**Product:** a six-axis robot on a hand-pushed cart that carries a nut into a closed wing box and offers it to a bolt.

**Who needs it and why**
- A research group studying automated assembly builds it for its own experiments.
- Today a person reaches blind through an access hole to hold each nut.

**The job**
- Go through a round access hole of 250 mm and reach 500 mm beyond it, bending round ribs on the way.
- Work through holes that face sideways or down. Their height varies by 400 mm between test sections.
- Carry an ISO 4032 M4 nut. The bolt runs through it from outside. Payload at the tool: 0.1 kg.
- Mean position error at the nut: under 1.5 mm.

**Size and handling**
- Wheeled base within 900 x 700 mm, castors included, whichever way they point.
- Parked height up to 1.4 m; mass up to 50 kg, so that two people can lift it.
- With its wheels braked, it must not tip on a 5 degree slope, wherever the arm points.

**Power and control**
- 230 V mains socket; 600 W for drives and controls.
- A laptop commands it over USB.

**Safety**
- An emergency stop or a mains failure must hold every raised part in place.
- No motion may wind up or tear a lead.

**Environment**
- Dry, clean indoor laboratory; attended use only.

**Volume, cost and making**
- Two a year.
- A middle-priced research machine: accuracy comes before price, but standard bought parts are preferred.
- Built by a small prototype machine shop. There is no budget for moulds, dies or patterns, and two people do all the assembly.

---

## What the wing box asks

The nut weighs almost nothing; the arm's own weight sets the loads. To reach 500 mm past the hole and bend inside, I put three parallel joints in the slim part: 180, 180 and 270 mm, or 630 mm from the first of them to the nut. A 175 mm link and a swing joint stand before them, so the nut is 805 mm from the swing axis.

I estimate 14.6 kg on the height axis, with its centre 0.54 m from the mast when the arm is straight. That gives 14.6 x 9.81 = 143 N to lift and 143 x 0.54 = 77 N m on the mast.

## Choices that the arm's weight decides

| Question | Alternative | Why it loses | Chosen |
|---|---|---|---|
| 400 mm of height | Hinged boom | 77 N m at its hinge; a NEMA 23 gearbox gives 20 | Belt lift: 143 N x 25.5 mm = 3.6 N m |
| Where to roll the arm | Beyond the swing joint | Motor, brake and gearbox weigh 2.85 kg; 175 mm out they add 4.9 N m to a swing that already needs 13.2 | Roll shaft along the beam, motor on the beam |
| Joint drive | Servo directly on the joint | 7 N m against 13.2 at the swing | Servo beside the joint, with a belt |
| Link material | Printed nylon | About 40 times as flexible as aluminium | Milled aluminium |

So there are one slide and five hinges: lift, roll, swing, upper arm, elbow and wrist. The roll turns the plane in which the last three bend.

## Torque, axis by axis

The needs are estimates for the worst pose with 0.1 kg on. Each servo runs at 7 N m, and a belt passes on 95 %.

| Axis | Needs | Drive | Rated / peak |
|---|---|---|---|
| Lift | 143 N | Stepper, 10:1, 32-tooth pulley | 280 / 560 N |
| Roll | 15.0 N m | Stepper, 10:1, belt 1:1 | 15 / 20 N m |
| Swing | 13.2 N m | Servo, 20:40 teeth | 13.3 / 16.7 N m |
| Upper arm | 6.7 N m | Servo, 20:30 | 10 / 12.5 N m |
| Elbow | 2.6 N m | Servo, 20:20 | 6.6 / 8.3 N m |
| Wrist | 0.7 N m | Servo, 20:20 | 6.6 / 8.3 N m |

A 32-tooth swing follower would give 7 x 1.6 x 0.95 = 10.6 N m, too little to hold the outstretched arm for long, hence 40 teeth.

## A mast that stays straight

Two size-15 rails stand 200 mm apart, with two blocks each. The blocks on a rail are 88.6 mm apart, so each carries 77 / 0.0886 / 2 = 435 N, against a rating of 11.4 kN. Welding distorts the mast, so the rail seats are milled afterwards. Cart and braces are welded on later still, so the seats must be measured again, and trued if need be, before the rails go on. The stroke is 455 mm and ends on rubber pads, 4 mm before the blocks would touch the rail stops.

The beam is two 8 mm plates, 150 mm deep at the carriage and 90 mm at the tip, tied by three tenoned 12 mm cross plates. The roll shaft runs between its sides. A 6003 bearing at the tip locates it; a 6902 in the motor plate floats.

## Joints slim enough for the hole

Each link carries its servo on one side and its belt on the other, and every second link is turned over. Held straight, the rigid parts fill about 70 x 122 mm, a diagonal of 141 mm.

The last three joints each have a 12 mm shaft in two 6901 bearings, with centres 22.5 mm apart. The swing has two 7202 angular contact bearings back to back, because the whole arm tilts it. Under each arm servo's pulley an extra bearing takes up the belt pull, which would otherwise hang wholly on the servo's own bearing.

## Stops before the leads tear

Leads cross the swing, upper-arm and elbow joints in free loops on the joints' axes, held by a clip at each end; none crosses the wrist. Every axis has a hard stop. At upper arm and elbow a cushioned peg runs in an arc, which allows 93 degrees each way. The roll needs more than one turn, so a dog on its shaft first picks up a loose ring, whose peg then meets the ends of an arc: 185 degrees each way.

## Pieces and how two a year are made

| Pieces | Material | Process | What it asks of the shape |
|---|---|---|---|
| Cart, uprights, braces | 6063-T6 tube 50 x 50 x 3 | Sawn, welded | One section; vents in closed tubes |
| Slide plate, carriage, beam sides, pads | 6061-T6 plate | Laser, then drilled or milled | Flat outlines |
| Cross plates, shoulder parts, caps, links | 6061-T6 | Milled | Cutter radii in pockets |
| Roll shaft, idler axle | C45 | Turned; the roll shaft also milled and cross-bored | Plain steps; keyseats and a switch relief on the roll shaft |
| Swing, flange and wrist shafts | 42CrMo4 | Turned, keyseats milled | Shoulders for bearings |
| Hand, nut holder, hood, rail stops | PA12 | Powder printed | Powder outlets in the hollow hand |
| Deck | Polycarbonate | Routed | Flat sheet |

None needs a mould. The nut sits in a broached steel socket, where a rubber plug grips it and a 4.5 mm hole lets the bolt through.

Bought parts include castors, rails, steppers, gearboxes, servos, AT5 belts and pulleys, bearings, the 600 W supply and the safety relay.

## Assembly and service

1. Weld the mast and mill its seats; weld the cart, then the mast and its braces onto it.
2. Fit castors, rails, blocks, stops and the lift drive.
3. Build the beam on the bench, with roll shaft and motor, and screw it to the blocks.
4. Slide the lift gearbox 7 mm up its slots, lay the belt over the flanges, then tighten it with two jack screws.
5. Add the arm from the shoulder outward. Each follower lacks its leading flange, so it slides into a belt that already lies on its driver.
6. Load the deck on the bench, slide it in from the side and wire it. Once its leads are undone, it draws out again for service.

## Check against the brief

| Target | Verdict |
|---|---|
| 250 mm hole | Met with the arm straight: 141 mm diagonal, and the lead loops of the part that goes in stay within about 150 mm |
| 500 mm beyond it | Met with the arm straight: 630 mm from the upper-arm joint. Bending round ribs is to be tested |
| Holes facing sideways or down | Sideways met: the cart is rolled in with the arm straight. Down not shown: the arm points straight up, but 500 mm of way in and 400 mm of height make 900 mm against the lift's 455 mm, so the joints have to fold the arm through. That path is to be worked out before release; if there is none, the lift needs a longer stroke |
| 400 mm of height | Met for holes that face sideways: 455 mm. Open for those that face down, as above |
| M4 nut, 0.1 kg | To be tested: by estimate the rated torque of roll and swing just suffices, with no margin, so both need stronger drives |
| Error under 1.5 mm | To be tested. At 805 mm it allows the swing 0.11 degrees, so encoder error, play and bending are to be added up first |
| Base 900 x 700 mm | Met: 784 x 584 mm over castors and pedals |
| Parked height 1.4 m | Met: 1,188 mm, over the lift's upper pulley |
| 50 kg | Met by estimate as drawn: 14.6 kg on the height axis and about 28 kg in the rest make 43 kg. That leaves 7 kg for the servo brakes and stronger drives, still to be chosen |
| 5 degree slope | To be tested; I estimate 10 degrees with the lift up and the arm out sideways |
| 230 V, 600 W | To be checked once the servo brakes and the stronger drives are chosen: the present drives take (2 x 4 + 4 x 3.8) A x 24 V = 557 W at most, which leaves 43 W for all brakes and controls |
| USB command | Wired as far as the USB hub, which both controller boards reach; its lead to the laptop isn't in the model yet. The software is to be tested |
| Stop holds every raised part | **Missed** for the arm |
| Leads safe | Winding up: met by hard stops. Whether every loop pays out freely to the ends of travel, and how long it lasts, is to be tested |
| Two a year, middle price | No moulds or dies; not costed, so bought parts and shop hours are to be priced before release |

The missed target began as a trade-off, but it can't stay one. Lift and roll have spring brakes, but the four servos have none, since brakes would add weight where torque is shortest. Without power a raised arm runs down at an estimated 70 degrees a second. It is therefore parked hanging, and nobody stands under it. That rule doesn't hold the arm up, so before release each of the four servos must get a spring brake, and swing and roll stronger drives to carry the added weight. Neither is in the model below yet, and their weight, current and room are still to be worked out, above all where the upper arm's servo swings past the roll motor.

Other weak spots:
- The swing stops at 72 degrees on one side, to keep the upper arm's servo off the roll motor. Half a turn of roll reaches the same directions.
- With the arm hanging, the planner must keep the elbow from folding past 80 degrees toward the swing servo.
- The servo boards are open, which suits only a clean, dry room such as the brief's laboratory.

design.py (build123d, millimetres) builds the pieces and their assembly, and ends with product, the parts list, where each made piece names the folder of its shop programs. Its other words: bodies: what moves as one, the first standing still; joins: how the copies of a body hold; joints: a tree, each at 0 in the pose drawn; stops: copies that meet at the end of a range; couples: gears, screws, belts and cables; followers: pushed along until they touch; cables: drawn only; order: each copy with the way it comes from, and how far; show: about six seconds of the product at work; pushed: stays until it is moved on; yearly: how many are made in a year; spec: the ratings, loads, sizes and flows of such a product; drives: what moves each axis; tools: tool points with their payload. Part 1 of 5:

FILE: design.py
"""Six-axis wing-box fastening robot: a cart with a belt lift, a beam, and a five-hinge arm that carries a nut."""

import math
from contextlib import contextmanager
from typing import NamedTuple

from build123d import *


# ---------------------------------------------------------------- pose
AXIS_Z = 663  # height of the beam's shaft
ROLL, SWING, UPPER, ELBOW, WRIST = -11, -8, 91, -2, 3  # J2 to J6; all 0 is the arm straight out along the beam
# From stop to stop; the controller turns back 2 degrees before each.
# The swing stops 20 degrees short on one side: beyond -80, at some rolls, the upper arm's servo would meet the roll motor's tail.
# Half a turn of roll reaches the same directions
TRAVEL = {"roll": (-185, 185), "swing": (-72, 92), "upper arm": (-93, 93), "elbow": (-93, 93), "wrist": (-92, 92)}
CASTOR_TURNS = (130, 100)  # rear, front

# ---------------------------------------------------------------- threads and fits
PITCH = {3: 0.5, 4: 0.7, 5: 0.8, 6: 1, 8: 1.25}  # ISO metric coarse
CORE = {3: 2.5, 4: 3.3, 5: 4.2, 6: 5, 8: 6.8}
CLEAR = {3: 3.4, 4: 4.5, 5: 5.5, 6: 6.6, 8: 9}
SINK = {3: 6.8, 4: 9.1}  # countersinks for ISO 10642
LEAD_IN = 0.5  # chamfer on seats and shaft ends
DOWEL_PLAY = 0.1  # in the holes that slide onto a pair of dowels
SLIP = 0.02  # comes off a shaft that is pushed into a hub
TIGHT = 0.02  # comes off a seat that a bearing or a dowel is pressed into
PRINT_PLAY, SPACER_PLAY = 0.3, 0.2
END_GAP = 0.5  # a shaft ends this far short of its hub, so that the end screw clamps the stack
SHIM_T, THIN_SHIM_T = 1, 0.5  # DIN 988
KEYS = {3: (1.8, 1.4), 4: (2.5, 1.8), 5: (3, 2.3)}  # DIN 6885: depth in the shaft, in the hub
CAP_HEADS = {3: (5.5, 3, 2.5), 4: (7, 4, 3), 5: (8.5, 5, 4)}  # ISO 4762: diameter, height, key
BUTTON_HEADS = {3: (5.7, 1.65, 2), 4: (7.6, 2.2, 2.5), 5: (9.5, 2.75, 3), 6: (10.5, 3.3, 4)}  # ISO 7380
HEX_HEADS = {4: (7, 2.8), 5: (8, 3.5), 8: (13, 5.3)}  # ISO 4017: across flats, height
SUNK_HEADS = {3: (6.72, 1.86, 2), 4: (8.96, 2.48, 2.5)}  # ISO 10642
WASHERS = {
    "Washer M3": (3.2, 7, 0.5), "Washer M4": (4.3, 9, 0.8), "Washer M5": (5.3, 10, 1),  # ISO 7089
    "Large washer M3": (3.2, 9, 0.8), "Spring washer M4": (4.1, 7.6, 0.9),  # ISO 7093, DIN 127
    "Shim 12": (12, 18, SHIM_T), "Shim 15": (15, 21, SHIM_T), "Shim 15 thin": (15, 21, THIN_SHIM_T),
}
END_WASHERS = {  # thick, for they bridge a hub's bore under the screw's full preload
    "End washer M4": (CLEAR[4], 17, 2.5), "End washer M5": (CLEAR[5], 20, 3), "End washer M6": (CLEAR[6], 24, 5),
}
BEARINGS = {6901: (12, 24, 6), 6902: (15, 28, 7), 7202: (15, 35, 11), 6803: (17, 26, 5), 6903: (17, 30, 7), 6003: (17, 35, 10)}
CIRCLIPS = {24: (25.2, 4.4, 2.6, 5.2, 2), 35: (37, 5.4, 3.4, 6.8, 2.5)}  # DIN 472, by bore: groove, lug, back, gap, eye
CIRCLIP_T, CIRCLIP_PLAY = {24: 1.2, 35: 1.5}, 0.1

# ---------------------------------------------------------------- the hinges' stops: a peg in a polyurethane cushion runs in an arc
ARC_R, ARC_W, PEG_D, CUSHION_D, CUSHION_L, CUSHION_GRIP = 25, 14, 6, 12, 12, 0.5
CUSHION_TUBE = f"polyurethane buffer tube {CUSHION_D} x {PEG_D - CUSHION_GRIP}, 90 Shore A"  # only its stretch holds it on the peg
PEG_SEAT = 12  # how deep a peg is pressed in

# ---------------------------------------------------------------- cart and mast
TUBE, WALL = 50, 3
TUBE_EDGE = 0.3  # a tube's end that stays open is deburred by hand, outside and inside
CART_L, CART_W = 700, 450
MAST_Y = 100  # uprights, braces and inner rails, to each side
CASTOR_H, CASTOR_D, CASTOR_W, CASTOR_TRAIL, CASTOR_HUB = 155, 125, 37, 38, 44
CASTOR_PLATE, CASTOR_HOLES, CASTOR_T, CASTOR_RACE, CASTOR_RACE_H, CASTOR_AXLE = (100, 85), (80, 60), 3, 64, 11, 10
PAD_L, PAD_W, PAD_T = 130, 80, 10  # the track lets it stand at 10 degrees with the lift up and the arm out
EARTH_AT = (-20, -27)  # on the far front pad
CART_Z = CASTOR_H + PAD_T + TUBE / 2
CART_TOP = CART_Z + TUBE / 2
MAST_L = 960
MAST_TOP = CART_TOP + MAST_L
BRACE_Z, BRACE_SLOPE = 490, 43.5
STRUT_L = (BRACE_Z - CART_TOP) / math.sin(math.radians(BRACE_SLOPE))
KNEE_X = CART_L - TUBE / 2 / math.sin(math.radians(BRACE_SLOPE)) - STRUT_L * math.cos(math.radians(BRACE_SLOPE))
VENT_D, BRACE_VENT = 5, (34, 8)
# Length on the middle line, mitre at the start, mitre at the end
SIDE_RAIL = (CART_L - TUBE, 45, -45)
INNER_RAIL = (CART_L, 0, 0)
CORNER_TUBE = (CART_W / 2 - TUBE - MAST_Y, 45, 0)
CROSS_TUBE = (2 * MAST_Y - TUBE, 0, 0)
UPRIGHT = (MAST_L, 0, 0)
BRACE = (KNEE_X - TUBE, 0, BRACE_SLOPE / 2)
STRUT = (STRUT_L, -BRACE_SLOPE / 2, 90 - BRACE_SLOPE)

SLIDE_T, SLIDE_W, SLIDE_FOOT = 8, 240, 520
SLIDE_TONGUE_W, SLIDE_TONGUE_Z = 136, 452
SLIDE_WINDOW_W, SLIDE_WINDOW_L, SLIDE_WINDOW_R = 140, 575, 10
SLIDE_X = TUBE + SLIDE_T
TOP_PLATE_W, TOP_PLATE_H, TOP_PLATE_T, TOP_SCREW_OFF = 250, 30, 6, 12

# Size-15 profile rail and its square block
RAIL_W, RAIL_H, RAIL_WAIST, RAIL_PITCH, RAIL_SCREWS, RAIL_SINK = 15, 15, 11, 60, 11, 5.3
SEAT_W, SEAT_DEEP = 16, 2  # milled on the welded mast; the near rail lies against its seat's inner wall, and the carriage sets the far one
SEATS_Y = (-MAST_Y - (SEAT_W - RAIL_W) / 2, MAST_Y)
RAIL_X = SLIDE_X - SEAT_DEEP
RAIL_L = MAST_TOP - SLIDE_FOOT
RAIL_Z = SLIDE_FOOT + RAIL_L / 2
RAIL_HOLES_Z = [RAIL_Z + (k - (RAIL_SCREWS - 1) / 2) * RAIL_PITCH for k in range(RAIL_SCREWS)]
GUIDE_H, GUIDE_GAP, GUIDE_W, GUIDE_L, GUIDE_STEEL, GUIDE_HOLES, GUIDE_THREAD = 28, 4.3, 34, 61.4, 39.4, 26, 5
STOP_L, STOP_W, STOP_H, STOP_GRIP, STOP_SCREW_OFF = 21, 40, 24, 17.5, 14  # they keep the blocks on the rails
STOPS_Z = (SLIDE_FOOT + STOP_L / 2, MAST_TOP - STOP_L / 2)
BUFFER, OVERRUN = (10, 8.5, 3), 4  # rubber pads end the lift's stroke so far before a block's seal would meet a rail stop

# ---------------------------------------------------------------- AT5 belts and their pulleys
BELT_PITCH, BELT_LAND, BELT_BACK, BELT_TOOTH = 5, 0.6, 0.9, (1.2, 1.25, 1.8)  # tooth: height, half tip, half root
BELT_W = 16
SMALL, MIDDLE, BIG, LARGE = 20, 30, 32, 40  # teeth
FLANGE_D = {SMALL: 35, MIDDLE: 51, BIG: 55}
FLANGE_T = {SMALL: 1, MIDDLE: 1, BIG: 1.5, LARGE: 0}
PULLEY_L = {teeth: BELT_W + 1 + 2 * t for teeth, t in FLANGE_T.items()}
DRIVE_HUB, SERVO_HUB, SWING_HUB = (36, 6), (BEARINGS[6903][0], 12), (26, 2.5)  # diameter, length
PULLEY_SET_Z = 3.5  # a small driver's set screw, between its teeth and over its key


class Belt(NamedTuple):
    """An endless belt from a driver at the origin to a follower on +x."""

    length: float
    driver: int
    follower: int
    turn: float  # the follower's angle

    @property
    def radii(self):
        return [teeth * BELT_PITCH / (2 * math.pi) for teeth in (self.driver, self.follower)]

    @property
    def centres(self):
        r1, r2 = self.radii
        free = self.length - math.pi * (r1 + r2)
        return (free + math.sqrt(free**2 - 8 * (r2 - r1) ** 2)) / 4

    @property
    def lean(self):
        return math.asin((self.radii[0] - self.radii[1]) / self.centres)

    @property
    def first_tooth(self):
        return (self.centres * math.cos(self.lean) + (math.pi / 2 - self.lean - math.radians(self.turn)) * self.radii[1]) % BELT_PITCH

    @property
    def driver_turn(self):
        return math.degrees(-self.lean - self.first_tooth / self.radii[0])


ROLL_BELT = Belt(330, BIG, BIG, ROLL)
SWING_BELT = Belt(300, SMALL, LARGE, SWING)
ARM_BELTS = [Belt(280, SMALL, MIDDLE, UPPER), Belt(255, SMALL, SMALL, ELBOW), Belt(255, SMALL, SMALL, WRIST)]

# ---------------------------------------------------------------- steppers and gearboxes: NEMA 23
NEMA, NEMA_HOLES, NEMA_PILOT, NEMA_CORNER = 57, 47.14, 38.1, 4
GEAR_L, GEAR_FLANGE, GEAR_ADAPTOR, GEAR_SHAFT, GEAR_SHAFT_L = 86, 8, 19, 14, 34
GEAR_RATIO, GEAR_RING, GEAR_STAGE, GEAR_CLAMP, GEAR_SET_Z, GEAR_KEY = 10, 46, (-52, -10), 20, 10, (20, 22)  # key: length, place
MOTOR_L = {"lift": 132, "roll": 100}  # each with a brake and an encoder behind it
MOTOR_FLANGE, MOTOR_BELL, MOTOR_SHAFT, MOTOR_SHAFT_L, MOTOR_FLAT, ROTOR_D = 5, 14, 8, 21, 3.5, 34
ENCODER_L, BRAKE_L, ENCODER_BAND = 41, 28, (8, 1)  # band: length, height
OUTLET = (8, 16, 16)  # where a lead leaves, under the motor, the brake and the encoder
MOTOR_SLOT, MOTOR_SLOT_W = 4, 5.8  # travel that tightens a belt
LIFT_SLACK = 5  # the lift's gearbox goes so much further toward the idler, so that its belt passes over the flanges
JACK_L, JACK_T, JACK_SPAN, JACK_FIXING, JACK_GAP = 48, 12, 36, 16, 13  # two screws in a block push each gearbox along its slots
JACK_OFF = NEMA / 2 + JACK_GAP + JACK_T / 2

# ---------------------------------------------------------------- beam; heights count from its shaft
CARRIAGE_X, CARRIAGE_T, CARRIAGE_W = RAIL_X + GUIDE_H, 12, 2 * MAST_Y + GUIDE_W
BEAM_X, BEAM_L, BEAM_GAP, BEAM_T = CARRIAGE_X + CARRIAGE_T, 590, 96, 8
BEAM_ROOT, BEAM_TIP, BEAM_TAPER = 150, 90, (157, 349)
BEAM_TOP = BEAM_TIP / 2
CARRIAGE_Z = BEAM_TOP - BEAM_ROOT / 2
GUIDES_Z = [CARRIAGE_Z + side * (BEAM_ROOT - GUIDE_L) / 2 for side in (-1, 1)]
STROKE = RAIL_L - 2 * (STOP_L + OVERRUN) - BEAM_ROOT
LIFT_RANGE = [RAIL_Z - AXIS_Z - CARRIAGE_Z + side * STROKE / 2 for side in (-1, 1)]
WINDOW_EDGE, WINDOW_R, SQUARE_WINDOW, TAPER_WINDOW, TAPER_WINDOW_END = 29, 10, (37, 119), (157, 317), 35
SLOTS_X, SLOT_L, SLOT_H, SLOT_R = (382, 514), 51, 32, 13
RIB_T, RIBS_X = 12, (330, 440, BEAM_L - 12)  # motor plate, middle rib, end plate
TENON_H, TENON_PLAY, RIB_SCREW_Z, TENON_RELIEF = 28, 0.4, 29, 6.5
ROOT_SCREWS_Z = (-60, -20, 20, 60)
MOTOR_PLATE_TOP, MOTOR_PLATE_R = 122, 5
RIB_BORE, RIB_CABLE_HOLE, RIB_CABLE_AT = 24, 18, (28, 12)
CAP_D, CAP_T, CAP_BORE, CAP_CIRCLE = 66, 3, 30, 52
HOME_SWITCH_L, HOME_SWITCH_GAP = 42, 1
HOME_CAM_L, HOME_CAM_DEEP, HOME_CAM_R = 16, 4, 3.5  # a relief on the shaft; its edge marks 0 for the absolute encoder
# The roll goes more than a full turn: a dog on its shaft takes a loose ring along, whose peg then meets an end of an arc in the motor plate
DOG_D, DOG_L, RING_D, RING_NOSE_D, RING_T, RING_PLAY = 8, 40, 30, 16, 10, 0.3
RING_TURN = TRAVEL["roll"][1] - 180 + math.degrees(math.asin((DOG_D + PEG_D) / 2 / ARC_R))  # to each side
RING_Z = RIB_T + RING_PLAY  # from the motor plate's back

# ---------------------------------------------------------------- lift
LIFT_MOTOR_Z = BRACE_Z
LIFT_BELT = Belt(1500, BIG, BIG, -360 * (AXIS_Z + CARRIAGE_Z - LIFT_MOTOR_Z) / (BIG * BELT_PITCH))
IDLER_Z = LIFT_MOTOR_Z + LIFT_BELT.centres
LIFT_PULLEY_X = TUBE - 1
IDLER_X = LIFT_PULLEY_X - DRIVE_HUB[1]
LIFT_BELT_X = IDLER_X - PULLEY_L[BIG] / 2
IDLER_SPIGOT, IDLER_COLLAR, IDLER_PLAY = 10, 16, 0.2
IDLER_SLEEVE_L = IDLER_X - PULLEY_L[BIG] - IDLER_PLAY
FLAG_FOOT, FLAG_TAB, FLAG_T, FLAG_SLOT = (12, 44), (27, 24), 3, 4  # what each limit sensor sees, 8 mm before the stop
SIDE_NOTCH, TOP_NOTCH, NOTCH_R = (30, 26), (70, 24), 8
GROOVE_DEEP = 2  # takes the root of each beam side
CLAMP_L, CLAMP_W, CLAMP_T, CLAMP_HOLES = 50, 36, 6, (26, 34)
BAR_T, BAR_SCREWS, BELT_SQUEEZE = 14, 30, 0.1
CLAMP_Y = LIFT_BELT.radii[0] - BELT_LAND
BAR_L = CARRIAGE_X - LIFT_BELT_X + CLAMP_W / 2
POST_X, POST_W, POST_R = TUBE + SLIDE_T / 2 - LIFT_BELT_X, 14, 6.5  # the bar's post meets the ends of the slide plate's window
POST_L = SLIDE_WINDOW_L - STROKE - 2 * BUFFER[2]

# ---------------------------------------------------------------- link 2: roll shaft and shoulder block
SWING_X, SWING_Y = 746, -46
BLOCK_L, BLOCK_W, BLOCK_T = 56, 138, 26
ROLL_D, ROLL_SLEEVE_D, ROLL_KEYS = 20, 25, (20, 32)
ROLL_PULLEY_X = BEAM_X + RIBS_X[0] - SHIM_T
ROLL_START = ROLL_PULLEY_X - DRIVE_HUB[1] - PULLEY_L[BIG]
ROLL_L = SWING_X + BLOCK_L / 2 - END_GAP - ROLL_START
ROLL_SHOULDERS = (BEAM_X + RIBS_X[0] + BEARINGS[6902][2] - ROLL_START, BEAM_X + BEAM_L - BEARINGS[6003][2] - ROLL_START)
ROLL_SLEEVE_L = SWING_X - BLOCK_L / 2 - BEAM_X - BEAM_L
ROLL_KEYS_Z = (13, SWING_X - ROLL_START)
DOG_Z = BEAM_X + RIBS_X[0] + RING_Z + RING_T + RING_PLAY + DOG_D / 2 - ROLL_START
SWING_SERVO_Y = SWING_Y + SWING_BELT.centres
DISC_D, DISC_T, DISC_Z, DISC_TIP_R = 62, 4, BLOCK_T / 2 + THIN_SHIM_T, 1  # the swing's stop, pinned under its pulley
DISC_TURN = 90 - sum(TRAVEL["swing"]) / 2  # where the middle of its arc lies
DISC_DOWELS = [tuple(Vector(22, 0).rotate(Axis.Z, DISC_TURN + 180 + side * 45))[:2] for side in (-1, 1)]
SWING_PULLEY_Z = DISC_Z + DISC_T
SLEEVE_PULLEY_Z = SWING_PULLEY_Z - FLANGE_T[SMALL]
SWING_FOOT, SWING_HEAD, SWING_KEY = -BLOCK_T / 2 + 0.5, (20, 2), (40, 39)  # head: diameter, height; key: length, place
# Two angular contact bearings stand back to back on a circlip, and their lines of load meet the shaft 33.5 apart.
# The spacer between their inner rings is ground thinner than the circlip, so that the end screw preloads them with 350 N
SWING_BEARING_Z, SWING_PRELOAD = SWING_FOOT + SWING_HEAD[1], 0.01
SLEEVE_D, SLEEVE_WAY, SERVO_SCREW_WAY, SERVO_SCREW_SINK = 20, 23, 5.5, (12, 4)  # room for the swing servo to slide
STEADY_W, STEADY_ENDS, STEADY_T, STEADY_R = 49, (-16, 26), 9, 5  # carries the sleeve's bearing, and slides with the servo
STEADY_PLAY, STEADY_WAY, STEADY_SINK = (0.3, 1.5), 23, (6.5, 3)
STEADY_Z, STEADY_DRAW_Z = SLEEVE_PULLEY_Z - END_GAP - STEADY_T, 3  # its foot, and its draw screw above that
BLOCK_CLIP_Y = 42  # where the servos' leads are held on the block's back, inside the roll motor's reach

# ---------------------------------------------------------------- arm; each link lies along x, with its servo at z = 0 and its belt at z = LINK_T
UPPER_X, UPPER_Z = 175, 69
LINK_L, LINK_W, LINK_T, LINK_WALL, LINK_GAP = 180, 70, 30, 3, 2
WEB_Z, WEB_T = 17, 5  # a link's web is as thin as its walls
SERVO_POCKET_X, BELT_POCKET_X, END_WALL, BELT_WAY = 27, 24, 12, 44
POCKET_R = 4.5  # the cutter's corners
ROOT_BRIDGE = 28  # a link's root is hollow round its hub, but for this bridge and a wall at each end of its stop's arc
END_CAP_X, END_CAP_T, LUG_R, LUG_FILLET = 33, 16, 20, 4.5  # the cap's back, from its axis
END_CAP_LIP, END_CAP_WAY = 1.5, 21  # both bearings share one bore; a lip and a circlip shut the deep one in
END_SCREWS, END_DOWELS, DOWEL_D, DOWEL_L = (56, 15), (28, 10), 4, 12
SERVO_SLOT, SERVO_SHAFT_WAY = 3, SERVO_HUB[0] + 1
# Under each servo's pulley a steady carries a bearing for its hub; a jack screw in the steady's nose holds the belt tight
ARM_STEADY_D, ARM_STEADY_ARMS, ARM_STEADY_R, ARM_STEADY_WAY, JACK_DEEP, JACK_ROOM = 35, 9, 3.5, 27, 3.5, 8
BRACKET_W, BRACKET_RIM, BRACKET_X, BRACKET_R = 64, 6, 21.5, 12
HUB_D, HUB_Z, HUB_SINK, HUB_SET_Y = 26, 3, (21, 6), 24
SWING_TOP = UPPER_Z - HUB_SINK[1]
FLANGE_SHAFT = (34, 3, 15)  # flange diameter and thickness, pilot in the link
FLANGE_CIRCLE, FLANGE_DOWEL_TURN = 24, 45  # a dowel between two screws carries the joint's torque
FLANGE_SLOT = (DOWEL_D + 0.5, DOWEL_D + SLIP)  # length, width: radial, so that the pilot alone centres the flange and the dowel only clocks it
JOURNAL, ARM_KEY = BEARINGS[6901][0], (4, 16)
PULLEY_TOP = LINK_T + SHIM_T + PULLEY_L[SMALL]
JOURNAL_L = PULLEY_TOP - END_GAP
WRIST_HEAD, WRIST_FLATS, WRIST_STUB = (28, 6), 18, 12  # the head is bedded in epoxy in the hand's ear, and drives it
HAND_L, HAND_W, HAND_T, EAR_R, EAR_T, EAR_TAPER, HAND_BODY_X, HAND_NOSE = 178, 60, 30, 19, 10, 45, 38, (18, 13)
HAND_WINDOWS_X, HAND_WINDOW, HAND_WINDOW_R = (78, 128), (27, 36), 8
HAND_WALL, HAND_VENT, HAND_VENTS_Y = 3.5, 6, 10  # hollow, with two ways out for the powder
HAND_BUFFERS = [(HAND_BODY_X, side * 22, -11) for side in (-1, 1)]  # rubber pads on its shoulder meet the sides of the wrist's cap
HAND_BUFFER_SEAT = 1
STEM_Z = EAR_T - HAND_T / 2
STEM_SPIGOT, STEM_BODY, STEM_NECK, STEM_PILOT = (20, 29), (28, 57), (20, 27), (12, 5)  # diameter, length
STEM_BORE, STEM_SCREWS_X, STEM_FLAT = (12, 80), (8, 21), 4.5
HOLDER_D, HOLDER_H, HOLDER_NOSE, HOLDER_GRIP = 22, 16, (35, 14, 12), 6  # nose: reach, root and tip diameter
NUT_FLATS, NUT_H, NUT_PLAY, BOLT_WAY = 7, 3.2, 0.1, 4.5  # takes an ISO 4032 M4 nut, and the bolt that runs through it
NUT_SOCKET_L, NUT_SOCKET_MOUTH, NUT_SOCKET_BORE, NUT_SOCKET_SHANK = 8, 9, 5, (8, 14)  # the nose's steel tip; shank: flats, length
NUT_GRIP_D, NUT_GRIP_L, NUT_GRIP_Z = 2, 3, 2  # a rubber plug stands proud of one flat, and keeps a nut of any metal

# Open high-torque servo with a 555 motor; its origin is the output shaft, on the mounting face
SERVO_W, SERVO_T, SERVO_ENDS, SERVO_BULGE = 56, 18, (-74, 22), 8
SERVO_MOTOR_X, SERVO_MOTOR_D, SERVO_MOTOR_L = -54, 36, 55
SERVO_SHAFT, SERVO_SHAFT_L, SERVO_KEY, SERVO_HOLES = 10, 22, (3, 18, 11), 40  # key: width, length, place
SERVO_BOARD_X, SERVO_BOARD_GAP, SERVO_POSTS = -34, 9, 30
SERVO_POWER, SERVO_SIGNAL = (8, 21), (-22, 22)  # terminals at both edges of its board
SERVO_BOARD_Z = -SERVO_T - SERVO_BOARD_GAP
SERVO_SCREWS = [(x, side * SERVO_HOLES / 2) for x in (-SERVO_HOLES, 0) for side in (-1, 1)]

# ---------------------------------------------------------------- deck and electrics; places are x, y on the cart
DECK_X, DECK_T, DECK_R = (58, 540), 5, 5
DECK_TOP = CART_TOP + DECK_T
DECK_SCREWS_X, DECK_SCREW_WAY = (75, 406), 5
DECK_SINKS = {3: (6.5, 1.8), 4: (8.5, 2.4)}  # flat seats for button heads, flush with the underside
SUPPLY, SUPPLY_AT, SUPPLY_HOLES, SUPPLY_THREAD, SUPPLY_STEP = (215, 115, 50), (475, -117.5), (150, 50), 6, 17
HOOD, HOOD_WALL, HOOD_LAP, HOOD_POST, HOOD_HOLE = (120, 82, 52.5), 2, 22, 12, 16  # covers the mains terminals
HOOD_Y = SUPPLY_AT[1] + SUPPLY[0] / 2 - HOOD_LAP
HOOD_SCREWS = [(side * (HOOD[0] - HOOD_POST) / 2, HOOD[1] - HOOD_POST / 2) for side in (-1, 1)]
INLET, INLET_CUT, INLET_DEEP, INLET_SOCKET = (51.5, 31, 3), (47.5, 27.5), 24, 13.5  # IEC 60320 C14
DRIVER, DRIVER_FOOT, DRIVER_HOLES, DRIVERS_AT = (100, 34, 70), (120, 3), 112, [(181, 192), (326, 192)]
BOARD, BOARD_HOLES, STANDOFF_H, BOARDS_AT = (56, 100, 1.6), (48, 92), 10, [(220, 30), (314, 30)]
SOCKET_H = 7  # JST XH, and PH for the servos
SOCKETS = {
    "power": (0, 43), "lift driver": (-22, 30), "roll driver": (-22, 12), "lift brake": (-22, -3), "upper limit": (-22, -17),
    "lower limit": (-22, -32), "home": (22, 33), "roll brake": (22, 20), "usb": (0, -50),
    **{f"servo {k + 1}": (22, 6 - 13 * k) for k in range(4)},
}
FUSE_BLOCK, FUSE_BLOCK_HOLES, FUSE_BLOCK_AT = (50, 180, 16), 168, (371, -55)
STRAP_Y, STRAP_W, STRAP_T, STRAP_FOOT = -66, 12, 2, 20
RELAY, RELAY_HOLES, RELAYS_AT = (34, 36, 36), 50, [(86, 186), (100, 122)]
RESISTOR, RESISTOR_HOLES, RESISTOR_AT = (50, 16, 16), 64, (170, 140)  # brakes the servos when they lose power
SAFETY_RELAY, SAFETY_RELAY_HOLES, SAFETY_RELAY_X, TERMINAL_STEP = (22.5, 99, 114), 116, 12, 20  # on the rear cross tube
USB_HUB, USB_HUB_HOLES, USB_HUB_AT = (60, 28, 14), 74, (128, -40)
EAR_THICK = 3  # fixing ears of relays, resistor, hub and fuse block
SENSOR, SENSOR_HOLES, SENSOR_X, SENSORS_Z = (26, 48, 1.6), 16, 22, (1107, 588)
CLIP_W, CLIP_T, CLIP_LEG, CLIP_END = 10, 1.2, 8, 5  # nylon P-clips
LEAD_D = (2.2, 2)  # a servo's power, a flat twin that is twice as wide as this, and its signals
BUNDLE_CLIP, LEAD_CLIPS = 12, (8, 7, 6, 4)  # each is as wide as what it grips: the black bundle; the leads of four, three, two and one servo
DECK_CLIP_AT, BRACE_CLIP_X, BEAM_CLIPS_X, BEAM_CLIP_Z = (528, 69), 330, (398, 360), -32  # their screws
LINK_CLIPS_X, LINK_CLIP_Z = {-1: (72, 112), 1: (62,)}, 25  # on the upper link's -y wall, and on the lower link's +y wall
STOP_BOX, STOP_BOX_HOLES, STOP_BOX_AT = (68, 27, 53), (40, 54), (15, 730)  # stop and reset buttons behind the far upright

LOW = (Align.CENTER, Align.CENTER, Align.MIN)
HIGH = (Align.CENTER, Align.CENTER, Align.MAX)
X, Y, Z = Vector(1, 0, 0), Vector(0, 1, 0), Vector(0, 0, 1)


def grid(across, along):
    return [(u * across / 2, v * along / 2) for u in (-1, 1) for v in (-1, 1)]


def ring(diameter, count=4):
    return [(diameter / 2 * math.cos(2 * math.pi * k / count), diameter / 2 * math.sin(2 * math.pi * k / count)) for k in range(count)]


# ================================================================ hole tables
class Holes(NamedTuple):
    """One line of a hole table."""

    spots: list
    along: Vector
    d: float
    depth: float
    blind: bool = False
    thread: float = 0
    thread_depth: float = 0
    pitch: float = 0
    sink: float = 0
    fit: str = ""  # "ream" or "bore" for H7, "flat" for a counterbore


def clearance(spots, along, m, depth, sunk=False):
    return Holes(spots, along, CLEAR[m], depth, sink=SINK[m] if sunk else 0)


def tapped(spots, along, m, depth, blind=False):
    return Holes(spots, along, CORE[m], depth + blind * 2.5 * PITCH[m], blind, m, depth, PITCH[m])


def reamed(spots, along, d, depth, blind=False):
    return Holes(spots, along, d, depth, blind, sink=d + 2 * LEAD_IN, fit="ream")


def seat(spots, along, d, depth):
    return Holes(spots, along, d, depth, sink=d + 2 * LEAD_IN, fit="bore")


def counterbore(spots, along, d, depth):
    return Holes(spots, along, d, depth, fit="flat")


def lead_in(spots, along, d):
    return Holes(spots, along, d, 0, sink=d + 2 * LEAD_IN)


def cut_holes(table):
    for row in table:
        with Locations(*[Plane(spot, z_dir=-row.along) for spot in row.spots]):
            if row.depth:
                Cylinder(row.d / 2, row.depth, align=HIGH, mode=Mode.SUBTRACT)
            if row.thread:
                Cylinder(row.thread / 2, row.thread_depth, align=HIGH, mode=Mode.SUBTRACT)
            if row.sink:
                Cone(0, row.sink / 2, row.sink / 2, align=HIGH, mode=Mode.SUBTRACT)
            if row.blind:  # the drill's point
                with Locations((0, 0, -row.depth)):
                    Cone(0, row.d / 2, 0.3 * row.d, align=HIGH, mode=Mode.SUBTRACT)


RAIL_SPOTS = [(0, z) for z in RAIL_HOLES_Z]
STOP_SPOTS = [(side * STOP_SCREW_OFF, z) for z in STOPS_Z for side in (-1, 1)]
GUIDE_SPOTS = [(side * MAST_Y + u, z + v) for side in (-1, 1) for z in GUIDES_Z for u, v in grid(GUIDE_HOLES, GUIDE_HOLES)]
TOP_SCREWS_Y = [side * MAST_Y + off for side in (-1, 1) for off in (-TOP_SCREW_OFF, TOP_SCREW_OFF)]
SIDES_Y = [side * (BEAM_GAP + BEAM_T) / 2 for side in (-1, 1)]
BAR_Y = CLAMP_Y + BAR_T / 2
STOP_BOX_SCREWS = [(STOP_BOX_AT[0] + STOP_BOX_HOLES[0] / 2, STOP_BOX_AT[1] + side * STOP_BOX_HOLES[1] / 2) for side in (-1, 1)]
END_SCREW_SPOTS = [(y, LINK_T / 2 + z) for y, z in grid(*END_SCREWS)]
FLANGE_DOWEL = tuple(Vector(FLANGE_CIRCLE / 2, 0).rotate(Axis.Z, FLANGE_DOWEL_TURN))[:2]
END_DOWEL_SPOTS = [(side * END_DOWELS[0] / 2, END_DOWELS[1]) for side in (-1, 1)]
DECK_SCREWS = [(x, side * MAST_Y) for x in DECK_SCREWS_X for side in (-1, 1)]
SUPPLY_SCREWS = [(SUPPLY_AT[0] + v, SUPPLY_AT[1] + u) for u, v in grid(*SUPPLY_HOLES)]
HOOD_DECK_SCREWS = [(SUPPLY_AT[0] + x, HOOD_Y + y) for x, y in HOOD_SCREWS]
STANDOFFS = [(x + u, y + v) for x, y in BOARDS_AT for u, v in grid(*BOARD_HOLES)]
EAR_SCREWS = [
    (x + side * u / 2, y + side * v / 2)
    for (x, y), u, v in [
        *[(at, DRIVER_HOLES, 0) for at in DRIVERS_AT],
        (FUSE_BLOCK_AT, 0, FUSE_BLOCK_HOLES),
        *[(at, 0, RELAY_HOLES) for at in RELAYS_AT],
        (RESISTOR_AT, RESISTOR_HOLES, 0), (USB_HUB_AT, USB_HUB_HOLES, 0),
    ]
    for side in (-1, 1)
]

SIDE_RAIL_HOLES = [Holes([(SIDE_RAIL[0] / 2, 0, -TUBE / 2)], Z, VENT_D, WALL)]  # vent for welding
INNER_RAIL_HOLES = [tapped([(x, 0, TUBE / 2) for x in DECK_SCREWS_X], -Z, 3, WALL)]
CROSS_TUBE_HOLES = [  # vent for welding, and the safety relay's screws
    Holes([(CROSS_TUBE[0] / 2, TUBE / 2, 0)], -Y, VENT_D, WALL),
    tapped([((CROSS_TUBE[0] + side * SAFETY_RELAY_HOLES) / 2, SAFETY_RELAY_X - TUBE / 2, TUBE / 2) for side in (-1, 1)], -Z, 4, WALL),
]
BRACE_HOLES = [Holes([(*BRACE_VENT, side * TUBE / 2)], -side * Z, VENT_D, WALL) for side in (-1, 1)]
FAR_BRACE_HOLES = BRACE_HOLES + [tapped([(BRACE_CLIP_X - TUBE, 0, TUBE / 2)], -Z, 4, WALL)]  # for a cable clip


def upright_holes(side):
    """Near (-1) or far (1) upright; x runs up it, and z points at the beam."""
    outer, sensor_z = -side * TUBE / 2, SENSORS_Z[side > 0]
    table = [
        Holes([(z - CART_TOP, y, TUBE / 2) for y, z in RAIL_SPOTS + STOP_SPOTS], -Z, 6, WALL),  # room behind the slide plate's threads
        clearance([(IDLER_Z - CART_TOP, off, -TUBE / 2) for off in (-TOP_SCREW_OFF, TOP_SCREW_OFF)], Z, 5, WALL),
        tapped([(sensor_z - CART_TOP, outer, SENSOR_X - TUBE / 2 + u * SENSOR_HOLES / 2) for u in (-1, 1)], side * Y, 3, WALL),
    ]
    if side > 0:
        table.append(tapped([(z - CART_TOP, outer, x - TUBE / 2) for x, z in STOP_BOX_SCREWS], Y, 3, WALL))
    return table


def beam_side_holes(side):
    """Near (-1) or far (1) side; z = 0 is its face toward +y."""
    table = [
        clearance([(x + RIB_T / 2, u * RIB_SCREW_Z, BEAM_T * (side < 0)) for x in RIBS_X for u in (-1, 1)], side * Z, 4, BEAM_T, sunk=True),
        tapped([(-GROOVE_DEEP, CARRIAGE_Z + z, BEAM_T / 2) for z in ROOT_SCREWS_Z], X, 4, 12, blind=True),
    ]
    if side > 0:
        table.append(tapped([(x, BEAM_CLIP_Z, BEAM_T) for x in BEAM_CLIPS_X], -Z, 4, BEAM_T))
    return table


PAD_HOLES = [tapped([(x, y, PAD_T) for x, y in grid(*CASTOR_HOLES)], -Z, 8, PAD_T), tapped([(*EARTH_AT, PAD_T)], -Z, 4, PAD_T)]
SLIDE_HOLES = [
    tapped([(side * MAST_Y, z - SLIDE_FOOT, SLIDE_T - SEAT_DEEP) for side in (-1, 1) for z in RAIL_HOLES_Z], -Z, 4, SLIDE_T - SEAT_DEEP),
    tapped([(side * MAST_Y + y, z - SLIDE_FOOT, SLIDE_T) for side in (-1, 1) for y, z in STOP_SPOTS], -Z, 4, SLIDE_T),
    tapped([(side * JACK_FIXING / 2, LIFT_MOTOR_Z + JACK_OFF - SLIDE_FOOT, SLIDE_T) for side in (-1, 1)], -Z, 4, SLIDE_T),
    reamed([(0, IDLER_Z - SLIDE_FOOT, 0)], Z, IDLER_SPIGOT, SLIDE_T),
]
JACK_HOLES = [
    clearance([(side * JACK_FIXING / 2, 0, JACK_T) for side in (-1, 1)], -Z, 4, JACK_T),
    tapped([(side * JACK_SPAN / 2, JACK_T / 2, GEAR_FLANGE / 2) for side in (-1, 1)], -Y, 4, JACK_T),
]
TOP_PLATE_HOLES = [
    clearance([(y, 0, TOP_PLATE_T) for y in TOP_SCREWS_Y], -Z, 5, TOP_PLATE_T), reamed([(0, 0, TOP_PLATE_T)], -Z, IDLER_SPIGOT, TOP_PLATE_T)
]
CARRIAGE_HOLES = [
    clearance([(y, z - CARRIAGE_Z, CARRIAGE_T) for y, z in GUIDE_SPOTS], -Z, 4, CARRIAGE_T),
    clearance([(y, z, CARRIAGE_T) for y in SIDES_Y for z in ROOT_SCREWS_Z], -Z, 4, CARRIAGE_T),
    clearance([(BAR_Y, u * BAR_SCREWS / 2, CARRIAGE_T) for u in (-1, 1)], -Z, 5, CARRIAGE_T),
]
BAR_HOLES = [
    tapped([(x, y, 0) for x, y in grid(*CLAMP_HOLES)], -Z, 4, BAR_T),
    tapped([(CARRIAGE_X - LIFT_BELT_X, u * BAR_SCREWS / 2, -BAR_T / 2) for u in (-1, 1)], -X, 5, 11, blind=True),
]
RIB_HOLES = [tapped([(side * BEAM_GAP / 2, u * RIB_SCREW_Z, RIB_T / 2) for u in (-1, 1)], -side * X, 4, 10, blind=True) for side in (-1, 1)]
MOTOR_PLATE_HOLES = RIB_HOLES + [
    seat([(0, 0, 0)], Z, BEARINGS[6902][1], RIB_T),
    tapped([(side * JACK_FIXING / 2, ROLL_BELT.centres - JACK_OFF, RIB_T) for side in (-1, 1)], -Z, 4, RIB_T),
]
MIDDLE_RIB_HOLES = RIB_HOLES + [
    counterbore([(0, 0, RIB_T)], -Z, RIB_BORE, RIB_T),
    Holes([(*RIB_CABLE_AT, RIB_T)], -Z, RIB_CABLE_HOLE, RIB_T, sink=RIB_CABLE_HOLE + 2),
    Holes([(*RIB_CABLE_AT, 0)], Z, RIB_CABLE_HOLE, 1, sink=RIB_CABLE_HOLE + 2),
    # M8 x 1 for the home switch
    Holes([(0, -BEAM_TOP, RIB_T / 2)], Y, 7, BEAM_TOP - RIB_BORE / 2 + 1, thread=8, thread_depth=BEAM_TOP - RIB_BORE / 2 + 1, pitch=1),
]
END_PLATE_HOLES = RIB_HOLES + [
    counterbore([(0, 0, RIB_T)], -Z, CAP_BORE, RIB_T),
    seat([(0, 0, RIB_T)], -Z, *BEARINGS[6003][1:]),
    tapped([(x, y, RIB_T) for x, y in ring(CAP_CIRCLE)], -Z, 3, RIB_T),
]
BEARING_CAP_HOLES = [clearance([(x, y, CAP_T) for x, y in ring(CAP_CIRCLE)], -Z, 3, CAP_T, sunk=True)]
BLOCK_SCREWS = [(-y, SWING_SERVO_Y + x, BLOCK_T / 2) for x, y in SERVO_SCREWS]  # two beside the steady, two through it
BLOCK_HOLES = [
    counterbore([(0, SWING_SERVO_Y, BLOCK_T / 2)], -Z, SLEEVE_WAY, BLOCK_T),
    seat([(0, SWING_Y, BLOCK_T / 2)], -Z, BEARINGS[7202][1] - TIGHT, BLOCK_T + LEAD_IN),
    lead_in([(0, SWING_Y, -BLOCK_T / 2)], Z, BEARINGS[7202][1]),
    Holes(BLOCK_SCREWS, -Z, SERVO_SCREW_WAY, BLOCK_T),
    counterbore(BLOCK_SCREWS[:2], -Z, *SERVO_SCREW_SINK),
    reamed([(-BLOCK_L / 2, 0, 0)], X, BEARINGS[6003][0], BLOCK_L),
    clearance([(0, BLOCK_W / 2, STEADY_Z + STEADY_DRAW_Z)], -Y, 3, BLOCK_W / 2 - SWING_SERVO_Y - STEADY_ENDS[1]),  # its screw draws the belt tight
    tapped([(-BLOCK_L / 2, BLOCK_CLIP_Y, 0)], X, 4, 9, blind=True),
    reamed([(0, SWING_Y + ARC_R, BLOCK_T / 2)], -Z, PEG_D - TIGHT, PEG_SEAT + 1, blind=True),
]
DISC_HOLES = [reamed([(x, y, DISC_T) for x, y in DISC_DOWELS], -Z, DOWEL_D - TIGHT, DISC_T)]
RING_HOLES = [reamed([(0, -ARC_R, RING_T)], -Z, PEG_D - TIGHT, RING_T)]
DOG_HOLES = [reamed([(0, ROLL_D / 2, DOG_Z)], -Y, DOG_D - TIGHT, ROLL_D)._replace(sink=0)]
STEADY_SCREWS = [(side * SERVO_HOLES / 2, 0, STEADY_T) for side in (-1, 1)]
STEADY_HOLES = [
    counterbore([(0, 0, STEADY_T)], -Z, STEADY_WAY, STEADY_T + LEAD_IN),
    seat([(0, 0, STEADY_T)], -Z, BEARINGS[6803][1] - TIGHT, BEARINGS[6803][2]),
    clearance(STEADY_SCREWS, -Z, 3, STEADY_T),
    counterbore(STEADY_SCREWS, -Z, *STEADY_SINK),
    tapped([(0, STEADY_ENDS[1], STEADY_DRAW_Z)], -Y, 3, 10, blind=True),
]
BRACKET_HOLES = [
    reamed([(0, BRACKET_W / 2, HUB_Z)], -Y, BEARINGS[7202][0], BRACKET_W / 2),
    counterbore([(0, 0, HUB_Z)], Y, *HUB_SINK),
    tapped([(0, HUB_SET_Y, HUB_Z - HUB_D / 2)], Z, 4, HUB_D / 2 - 5),
    tapped([(UPPER_X - END_CAP_X, y, z) for y, z in END_SCREW_SPOTS if z < WEB_Z], -X, 4, END_WALL),
    tapped([(UPPER_X - END_CAP_X, y, z) for y, z in END_SCREW_SPOTS if z > WEB_Z], -X, 4, 10.5, blind=True),
    Holes([(UPPER_X - END_CAP_X, y, z) for y, z in END_DOWEL_SPOTS], -X, DOWEL_D + DOWEL_PLAY, END_WALL, sink=DOWEL_D + 1),
    *[tapped([(UPPER_X - END_CAP_X - END_WALL / 2, side * BRACKET_W / 2, LINK_T / 2)], -side * Y, 4, 9, blind=True) for side in (1, -1)],
]
WRIST_CAP_HOLES = [
    counterbore([(0, 0, LINK_T)], -Z, END_CAP_WAY, LINK_T),
    seat([(0, 0, LINK_T)], -Z, BEARINGS[6901][1] - TIGHT, LINK_T - END_CAP_LIP),
    clearance([(-END_CAP_X, y, z) for y, z in END_SCREW_SPOTS], X, 4, END_CAP_T),
    reamed([(-END_CAP_X, y, z) for y, z in END_DOWEL_SPOTS], X, DOWEL_D - TIGHT, 8, blind=True),
]
END_CAP_HOLES = WRIST_CAP_HOLES + [reamed([(-ARC_R, 0, 0)], Z, PEG_D - TIGHT, PEG_SEAT + 1, blind=True)]
LINK_HOLES = [
    reamed([(0, 0, LINK_T)], -Z, FLANGE_SHAFT[2], LINK_T),
    tapped([(x, y, LINK_T) for x, y in ring(FLANGE_CIRCLE)], -Z, 3, 8.5, blind=True),
    reamed([(*FLANGE_DOWEL, LINK_T)], -Z, DOWEL_D - TIGHT, DOWEL_L - FLANGE_SHAFT[1] + 1, blind=True),
    tapped([(LINK_L - END_CAP_X, y, z) for y, z in END_SCREW_SPOTS], -X, 4, END_WALL + 1),
    Holes([(LINK_L - END_CAP_X, y, z) for y, z in END_DOWEL_SPOTS], -X, DOWEL_D + DOWEL_PLAY, END_WALL, sink=DOWEL_D + 1),
]
LINK_CLIP_HOLES = {side: tapped([(x, side * LINK_W / 2, LINK_CLIP_Z) for x in spots], -side * Y, 4, LINK_WALL) for side, spots in LINK_CLIPS_X.items()}
STEM_HOLES = [tapped([(-STEM_SPIGOT[0] / 2, 0, -x) for x in STEM_SCREWS_X], X, 4, 5)]
CLIP_SCREWS = [DECK_CLIP_AT]
UNDER_DECK = {3: [(x, y, 0) for x, y in STANDOFFS], 4: [(x, y, 0) for x, y in SUPPLY_SCREWS + HOOD_DECK_SCREWS]}
DECK_HOLES = [
    Holes([(x, y, DECK_T) for x, y in DECK_SCREWS], -Z, DECK_SCREW_WAY, DECK_T),
    Holes([(x, y, DECK_T) for x, y in EAR_SCREWS + CLIP_SCREWS], -Z, 5, DECK_T),  # for heat-set inserts
    *[clearance(spots, Z, m, DECK_T) for m, spots in UNDER_DECK.items()],
    *[counterbore(spots, Z, *DECK_SINKS[m]) for m, spots in UNDER_DECK.items()],
]


class ArmSteady(NamedTuple):
    """It stands on its link's web, under the belt; x runs from the servo's shaft toward the joint."""

    floor: float
    wall: float  # what its jack screw bears on

    @property
    def nose(self):
        return round(self.wall - JACK_ROOM)

    @property
    def holes(self):
        top, (_, bore, width) = LINK_T - self.floor, BEARINGS[6903]
        screws = [(0, side * SERVO_HOLES / 2, top) for side in (-1, 1)]
        return [
            counterbore([(0, 0, top)], -Z, ARM_STEADY_WAY, top + LEAD_IN),
            seat([(0, 0, top)], -Z, bore - TIGHT, width),
            clearance(screws, -Z, 3, top),
            counterbore(screws, -Z, *STEADY_SINK),
            tapped([(self.nose, 0, top - JACK_DEEP)], -X, 4, 9.5, blind=self.nose > bore),
        ]


BRACKET_STEADY = ArmSteady(WEB_Z + WEB_T, ARM_BELTS[0].centres - END_CAP_X - END_WALL)
LINK_STEADY = ArmSteady(WEB_Z + LINK_WALL, ARM_BELTS[1].centres - END_CAP_X)


# ================================================================ turned pieces: steps, end holes, keyseats
class Shaft(NamedTuple):
    start: float
    steps: list  # diameter, and the z at which it ends
    holes: list
    keyseats: tuple = ()  # width, length, z of the middle, shaft diameter; they face +x
    parted: bool = False  # its start stays square, as it is parted off


def end_thread(z, way, m, depth):
    return tapped([(0, 0, z)], way * Z, m, depth, blind=True)._replace(sink=m + 0.6)


def spacers(number, room, way, shoulder):
    """A pair for the outer and the inner rings of two bearings that fill `room` with them and a circlip"""
    bore, outside, width = BEARINGS[number]
    length = room - 2 * width
    sizes = ((outside - SPACER_PLAY, way, length - CIRCLIP_T[outside]), (shoulder, bore + SPACER_PLAY, length))
    return [Shaft(0, [(d, end)], [Holes([(0, 0, end)], -Z, hole, end)]) for d, hole, end in sizes]


def end_washer(m):
    bore, outside, thick = END_WASHERS[f"End washer M{m}"]
    return Shaft(0, [(outside, thick)], [Holes([(0, 0, thick)], -Z, bore, thick)], parted=True)


SWING_SPACER_T = CIRCLIP_T[BEARINGS[7202][1]] - SWING_PRELOAD
SWING_SHAFT_SPACER = Shaft(
    0, [(SWING_HEAD[0], SWING_SPACER_T)], [Holes([(0, 0, SWING_SPACER_T)], -Z, BEARINGS[7202][0] + 0.25, SWING_SPACER_T)], parted=True
)
CAP_SPACER, ARM_SHAFT_SPACER = spacers(6901, LINK_T - END_CAP_LIP, END_CAP_WAY, FLANGE_SHAFT[2])
IDLER_AXLE = Shaft(
    -TOP_PLATE_T,
    [(IDLER_SPIGOT - SLIP, 0), (BEARINGS[6901][0], IDLER_X), (IDLER_COLLAR, TUBE), (IDLER_SPIGOT - SLIP, SLIDE_X)],
    [end_thread(-TOP_PLATE_T, 1, 5, 12), end_thread(SLIDE_X, -1, 5, 12)],
)
IDLER_SLEEVE = Shaft(0, [(IDLER_COLLAR, IDLER_SLEEVE_L)], [Holes([(0, 0, IDLER_SLEEVE_L)], -Z, BEARINGS[6901][0] + 0.2, IDLER_SLEEVE_L)])

ROLL_SHAFT = Shaft(
    END_GAP,
    [
        (BEARINGS[6902][0], ROLL_SHOULDERS[0]),
        (ROLL_D, ROLL_SHOULDERS[1]),
        (BEARINGS[6003][0], ROLL_SHOULDERS[1] + BEARINGS[6003][2] + 2),
        (BEARINGS[6003][0] - SLIP, ROLL_L),
    ],
    [end_thread(END_GAP, 1, 6, 13), end_thread(ROLL_L, -1, 6, 13)],
    [(5, length, z, BEARINGS[number][0]) for length, z, number in zip(ROLL_KEYS, ROLL_KEYS_Z, (6902, 6003))],
)
ROLL_SLEEVE = Shaft(0, [(22, 2), (ROLL_SLEEVE_D, ROLL_SLEEVE_L)], [Holes([(0, 0, ROLL_SLEEVE_L)], -Z, BEARINGS[6003][0] + 0.25, ROLL_SLEEVE_L)])
SWING_SHAFT = Shaft(
    SWING_FOOT,
    [(SWING_HEAD[0], SWING_BEARING_Z), (BEARINGS[7202][0], DISC_Z), (BEARINGS[7202][0] - SLIP, SWING_TOP - END_GAP)],
    [end_thread(SWING_TOP - END_GAP, -1, 5, 11)],
    [(5, *SWING_KEY, BEARINGS[7202][0])],
)
SERVO_OUTPUT = Shaft(3.05 - SERVO_T, [(30, -3.05), (SERVO_SHAFT, SERVO_SHAFT_L)], [], [(*SERVO_KEY, SERVO_SHAFT)])
SLEEVE_TOP = SLEEVE_PULLEY_Z + PULLEY_L[SMALL] - END_GAP
SLEEVE_KEYWAY_END, SLEEVE_RELIEF = SWING_FOOT + 1.5 * SERVO_SHAFT, (13.4, 6)  # the broach runs out into a groove: diameter, width
SERVO_SLEEVE = Shaft(
    SWING_FOOT,
    [(SLEEVE_D, STEADY_Z + STEADY_T - BEARINGS[6803][2] - END_GAP), (BEARINGS[6803][0], SLEEVE_PULLEY_Z), (JOURNAL, SLEEVE_TOP)],
    [reamed([(0, 0, SWING_FOOT)], Z, SERVO_SHAFT, SERVO_SHAFT_L, blind=True), Holes([(0, 0, SLEEVE_TOP)], -Z, 2, 3, blind=True, sink=4.5)],
    [(*ARM_KEY, SLEEVE_TOP - PULLEY_L[SMALL] / 2, JOURNAL)],
)
ARM_KEYSEAT = (*ARM_KEY, JOURNAL_L - PULLEY_L[SMALL] / 2, JOURNAL)
FLANGE_BACK = -LINK_GAP - LINK_T
JOINT_SHAFT = Shaft(
    FLANGE_BACK - FLANGE_SHAFT[1],
    [(FLANGE_SHAFT[0], FLANGE_BACK), (FLANGE_SHAFT[2] - SLIP, END_CAP_LIP), (JOURNAL, JOURNAL_L)],
    [end_thread(JOURNAL_L, -1, 4, 8)],
    [ARM_KEYSEAT],
)
FLANGE_HOLES = [clearance([(x, y, JOINT_SHAFT.start) for x, y in ring(FLANGE_CIRCLE)], Z, 3, FLANGE_SHAFT[1])]
WRIST_END = -LINK_GAP - EAR_T + END_GAP
WRIST_SHAFT = Shaft(
    WRIST_END,
    [(WRIST_STUB, -LINK_GAP - WRIST_HEAD[1]), (WRIST_HEAD[0], -LINK_GAP), (FLANGE_SHAFT[2], END_CAP_LIP), (JOURNAL, JOURNAL_L)],
    [end_thread(WRIST_END, 1, 5, 10), end_thread(JOURNAL_L, -1, 4, 8)],
    [ARM_KEYSEAT],
)
NUT_SOCKET = Shaft(
    -NUT_SOCKET_L - NUT_SOCKET_SHANK[1],
    [(NUT_SOCKET_SHANK[0] + 1, -NUT_SOCKET_L), (HOLDER_NOSE[2], 0)],
    [
        Holes([(0, 0, 0)], -Z, NUT_FLATS + 2 * NUT_PLAY, NUT_SOCKET_BORE, blind=True, sink=NUT_SOCKET_MOUTH),  # room for the broach's chips
        Holes([(0, 0, 0)], -Z, BOLT_WAY, NUT_SOCKET_L + NUT_SOCKET_SHANK[1]),
    ],
)
NUT_GRIP_HOLES = [Holes([(0, HOLDER_NOSE[2] / 2, -NUT_GRIP_Z)], -Y, NUT_GRIP_D, NUT_GRIP_L)]
STEM_END = STEM_BODY[1] + STEM_NECK[1]
STEM = Shaft(
    -STEM_SPIGOT[1],
    [(STEM_SPIGOT[0], 0), STEM_BODY, (STEM_NECK[0], STEM_END), (STEM_PILOT[0], STEM_END + STEM_PILOT[1])],
    [Holes([(0, 0, -STEM_SPIGOT[1])], Z, *STEM_BORE, blind=True), end_thread(STEM_END + STEM_PILOT[1], -1, 4, 10)],
)


def shaft_outline(shaft):
    """Radius and z along the outside, with a lead-in at both ends."""
    points, z = [], shaft.start
    for d, end in shaft.steps:
        points += [(d / 2, z), (d / 2, end)]
        z = end
    (r0, z0), (r1, z1) = points[0], points[-1]
    start = [(r0, z0)] if shaft.parted else [(r0 - LEAD_IN, z0), (r0, z0 + LEAD_IN)]
    return [*start, *points[1:-1], (r1, z1 - LEAD_IN), (r1 - LEAD_IN, z1)]


def turned(shaft):
    outline = shaft_outline(shaft)
    with BuildPart() as part:
        with BuildSketch(Plane.XZ):
            Polygon((0, shaft.start), *outline, (0, outline[-1][1]), align=None)
        revolve(axis=Axis.Z)
        cut_holes(shaft.holes)
        for width, length, z, d in shaft.keyseats:
            with BuildSketch(Plane.YZ.offset(d / 2 - KEYS[width][0])):
                with Locations((0, z)):
                    SlotOverall(length, width, rotation=90)
            extrude(amount=width, mode=Mode.SUBTRACT)
    return part.part


def make_end_washer_m4():
    return turned(end_washer(4))


def make_end_washer_m5():
    return turned(end_washer(5))


def make_end_washer_m6():
    return turned(end_washer(6))


# ================================================================ welded frame
def square_tube(length, start_mitre, end_mitre, holes=(), open_ends=()):
    start, end = (TUBE / 2 * math.tan(math.radians(mitre)) for mitre in (start_mitre, end_mitre))
    with BuildPart() as tube:
        with BuildSketch():
            Polygon((-start, -TUBE / 2), (length - end, -TUBE / 2), (length + end, TUBE / 2), (start, TUBE / 2), align=None)
        extrude(amount=TUBE / 2, both=True)
        with BuildSketch(Plane.YZ.offset(-TUBE)):
            Rectangle(TUBE - 2 * WALL, TUBE - 2 * WALL)
        extrude(amount=length + 2 * TUBE, mode=Mode.SUBTRACT)
        for which in open_ends:  # 0 its start, -1 its end
            chamfer(tube.edges().group_by(Axis.X)[which], TUBE_EDGE)
        cut_holes(holes)
    return tube.part


def make_side_rail():
    return square_tube(*SIDE_RAIL, SIDE_RAIL_HOLES)


def make_inner_rail():
    return square_tube(*INNER_RAIL, INNER_RAIL_HOLES, open_ends=(0, -1))


def make_corner_tube():
    return square_tube(*CORNER_TUBE)


def make_cross_tube():
    return square_tube(*CROSS_TUBE, CROSS_TUBE_HOLES)


def make_near_upright():
    return square_tube(*UPRIGHT, upright_holes(-1), open_ends=(-1,))


def make_far_upright():
    return square_tube(*UPRIGHT, upright_holes(1), open_ends=(-1,))


def make_brace():
    return square_tube(*BRACE, BRACE_HOLES)


def make_far_brace():
    return square_tube(*BRACE, FAR_BRACE_HOLES)


def make_strut():
    return square_tube(*STRUT)


def make_castor_pad():
    with BuildPart() as pad:
        with BuildSketch():
            RectangleRounded(PAD_L, PAD_W, 2)
        extrude(amount=PAD_T)
        cut_holes(PAD_HOLES)
    return pad.part


def motor_slots(y, slack=0):
    """Upright slots for a NEMA 23 gearbox: its pilot and four M5. `slack` lengthens them upward."""
    with BuildSketch() as slots:
        with Locations((0, y + slack / 2)):
            SlotCenterToCenter(MOTOR_SLOT + slack, NEMA_PILOT + 0.4, rotation=90)
            with GridLocations(NEMA_HOLES, NEMA_HOLES, 2, 2):
                SlotCenterToCenter(MOTOR_SLOT + slack, MOTOR_SLOT_W, rotation=90)
    return slots.sketch


def make_slide_plate():
    with BuildPart() as plate:
        with BuildSketch() as outline:
            Rectangle(SLIDE_W, RAIL_L, align=(Align.CENTER, Align.MIN))
            Rectangle(SLIDE_TONGUE_W, SLIDE_FOOT - SLIDE_TONGUE_Z, align=(Align.CENTER, Align.MAX))
            fillet(outline.vertices(), 3)
            with Locations((0, RAIL_L / 2)):
                RectangleRounded(SLIDE_WINDOW_W, SLIDE_WINDOW_L, SLIDE_WINDOW_R, mode=Mode.SUBTRACT)
            add(motor_slots(LIFT_MOTOR_Z - SLIDE_FOOT, LIFT_SLACK), mode=Mode.SUBTRACT)
        extrude(amount=SLIDE_T)
        with Locations(*[(y, RAIL_L / 2, SLIDE_T) for y in SEATS_Y]):
            Box(SEAT_W, RAIL_L, SEAT_DEEP, align=HIGH, mode=Mode.SUBTRACT)
        cut_holes(SLIDE_HOLES)
    return plate.part


# ================================================================ lift
def make_top_plate():
    with BuildPart() as plate:
        with BuildSketch():
            RectangleRounded(TOP_PLATE_W, TOP_PLATE_H, 2)
        extrude(amount=TOP_PLATE_T)
        cut_holes(TOP_PLATE_HOLES)
    return plate.part


def make_idler_axle():
    return turned(IDLER_AXLE)


def make_idler_sleeve():
    return turned(IDLER_SLEEVE)


def make_rail_stop():
    spots = [(0, side * STOP_SCREW_OFF, STOP_H) for side in (-1, 1)]
    with BuildPart() as stop:
        Box(STOP_L, STOP_W, STOP_H, align=LOW)
        fillet(stop.edges().filter_by(Axis.Y).group_by(Axis.Z)[-1], 2)
        Box(STOP_L, RAIL_W + 2 * PRINT_PLAY, RAIL_H - SEAT_DEEP + PRINT_PLAY, align=LOW, mode=Mode.SUBTRACT)
        cut_holes([clearance(spots, -Z, 4, STOP_H), counterbore(spots, -Z, 7.8, STOP_H - STOP_GRIP)])
    return stop.part


def make_carriage():
    with BuildPart() as carriage:
        with BuildSketch():
            RectangleRounded(CARRIAGE_W, BEAM_ROOT, 2)
            with Locations((-CARRIAGE_W / 2, 0), (CARRIAGE_W / 2, 0)):
                RectangleRounded(2 * SIDE_NOTCH[0], SIDE_NOTCH[1], NOTCH_R, mode=Mode.SUBTRACT)
            with Locations((0, BEAM_ROOT / 2)):
                RectangleRounded(TOP_NOTCH[0], 2 * TOP_NOTCH[1], NOTCH_R, mode=Mode.SUBTRACT)
        extrude(amount=CARRIAGE_T)
        with Locations(*[(y, 0, CARRIAGE_T) for y in SIDES_Y]):
            Box(BEAM_T + TENON_PLAY, BEAM_ROOT, GROOVE_DEEP, align=HIGH, mode=Mode.SUBTRACT)
        cut_holes(CARRIAGE_HOLES)
    return carriage.part


def make_limit_flag():
    with BuildPart() as flag:
        with BuildSketch() as outline:
            Rectangle(*FLAG_FOOT)
            Rectangle(*FLAG_TAB, align=(Align.MIN, Align.CENTER))
            fillet(outline.vertices(), 3)
            with GridLocations(0, GUIDE_HOLES, 1, 2):
                SlotCenterToCenter(FLAG_SLOT, CLEAR[4], rotation=90, mode=Mode.SUBTRACT)
        extrude(amount=FLAG_T)
    return flag.part
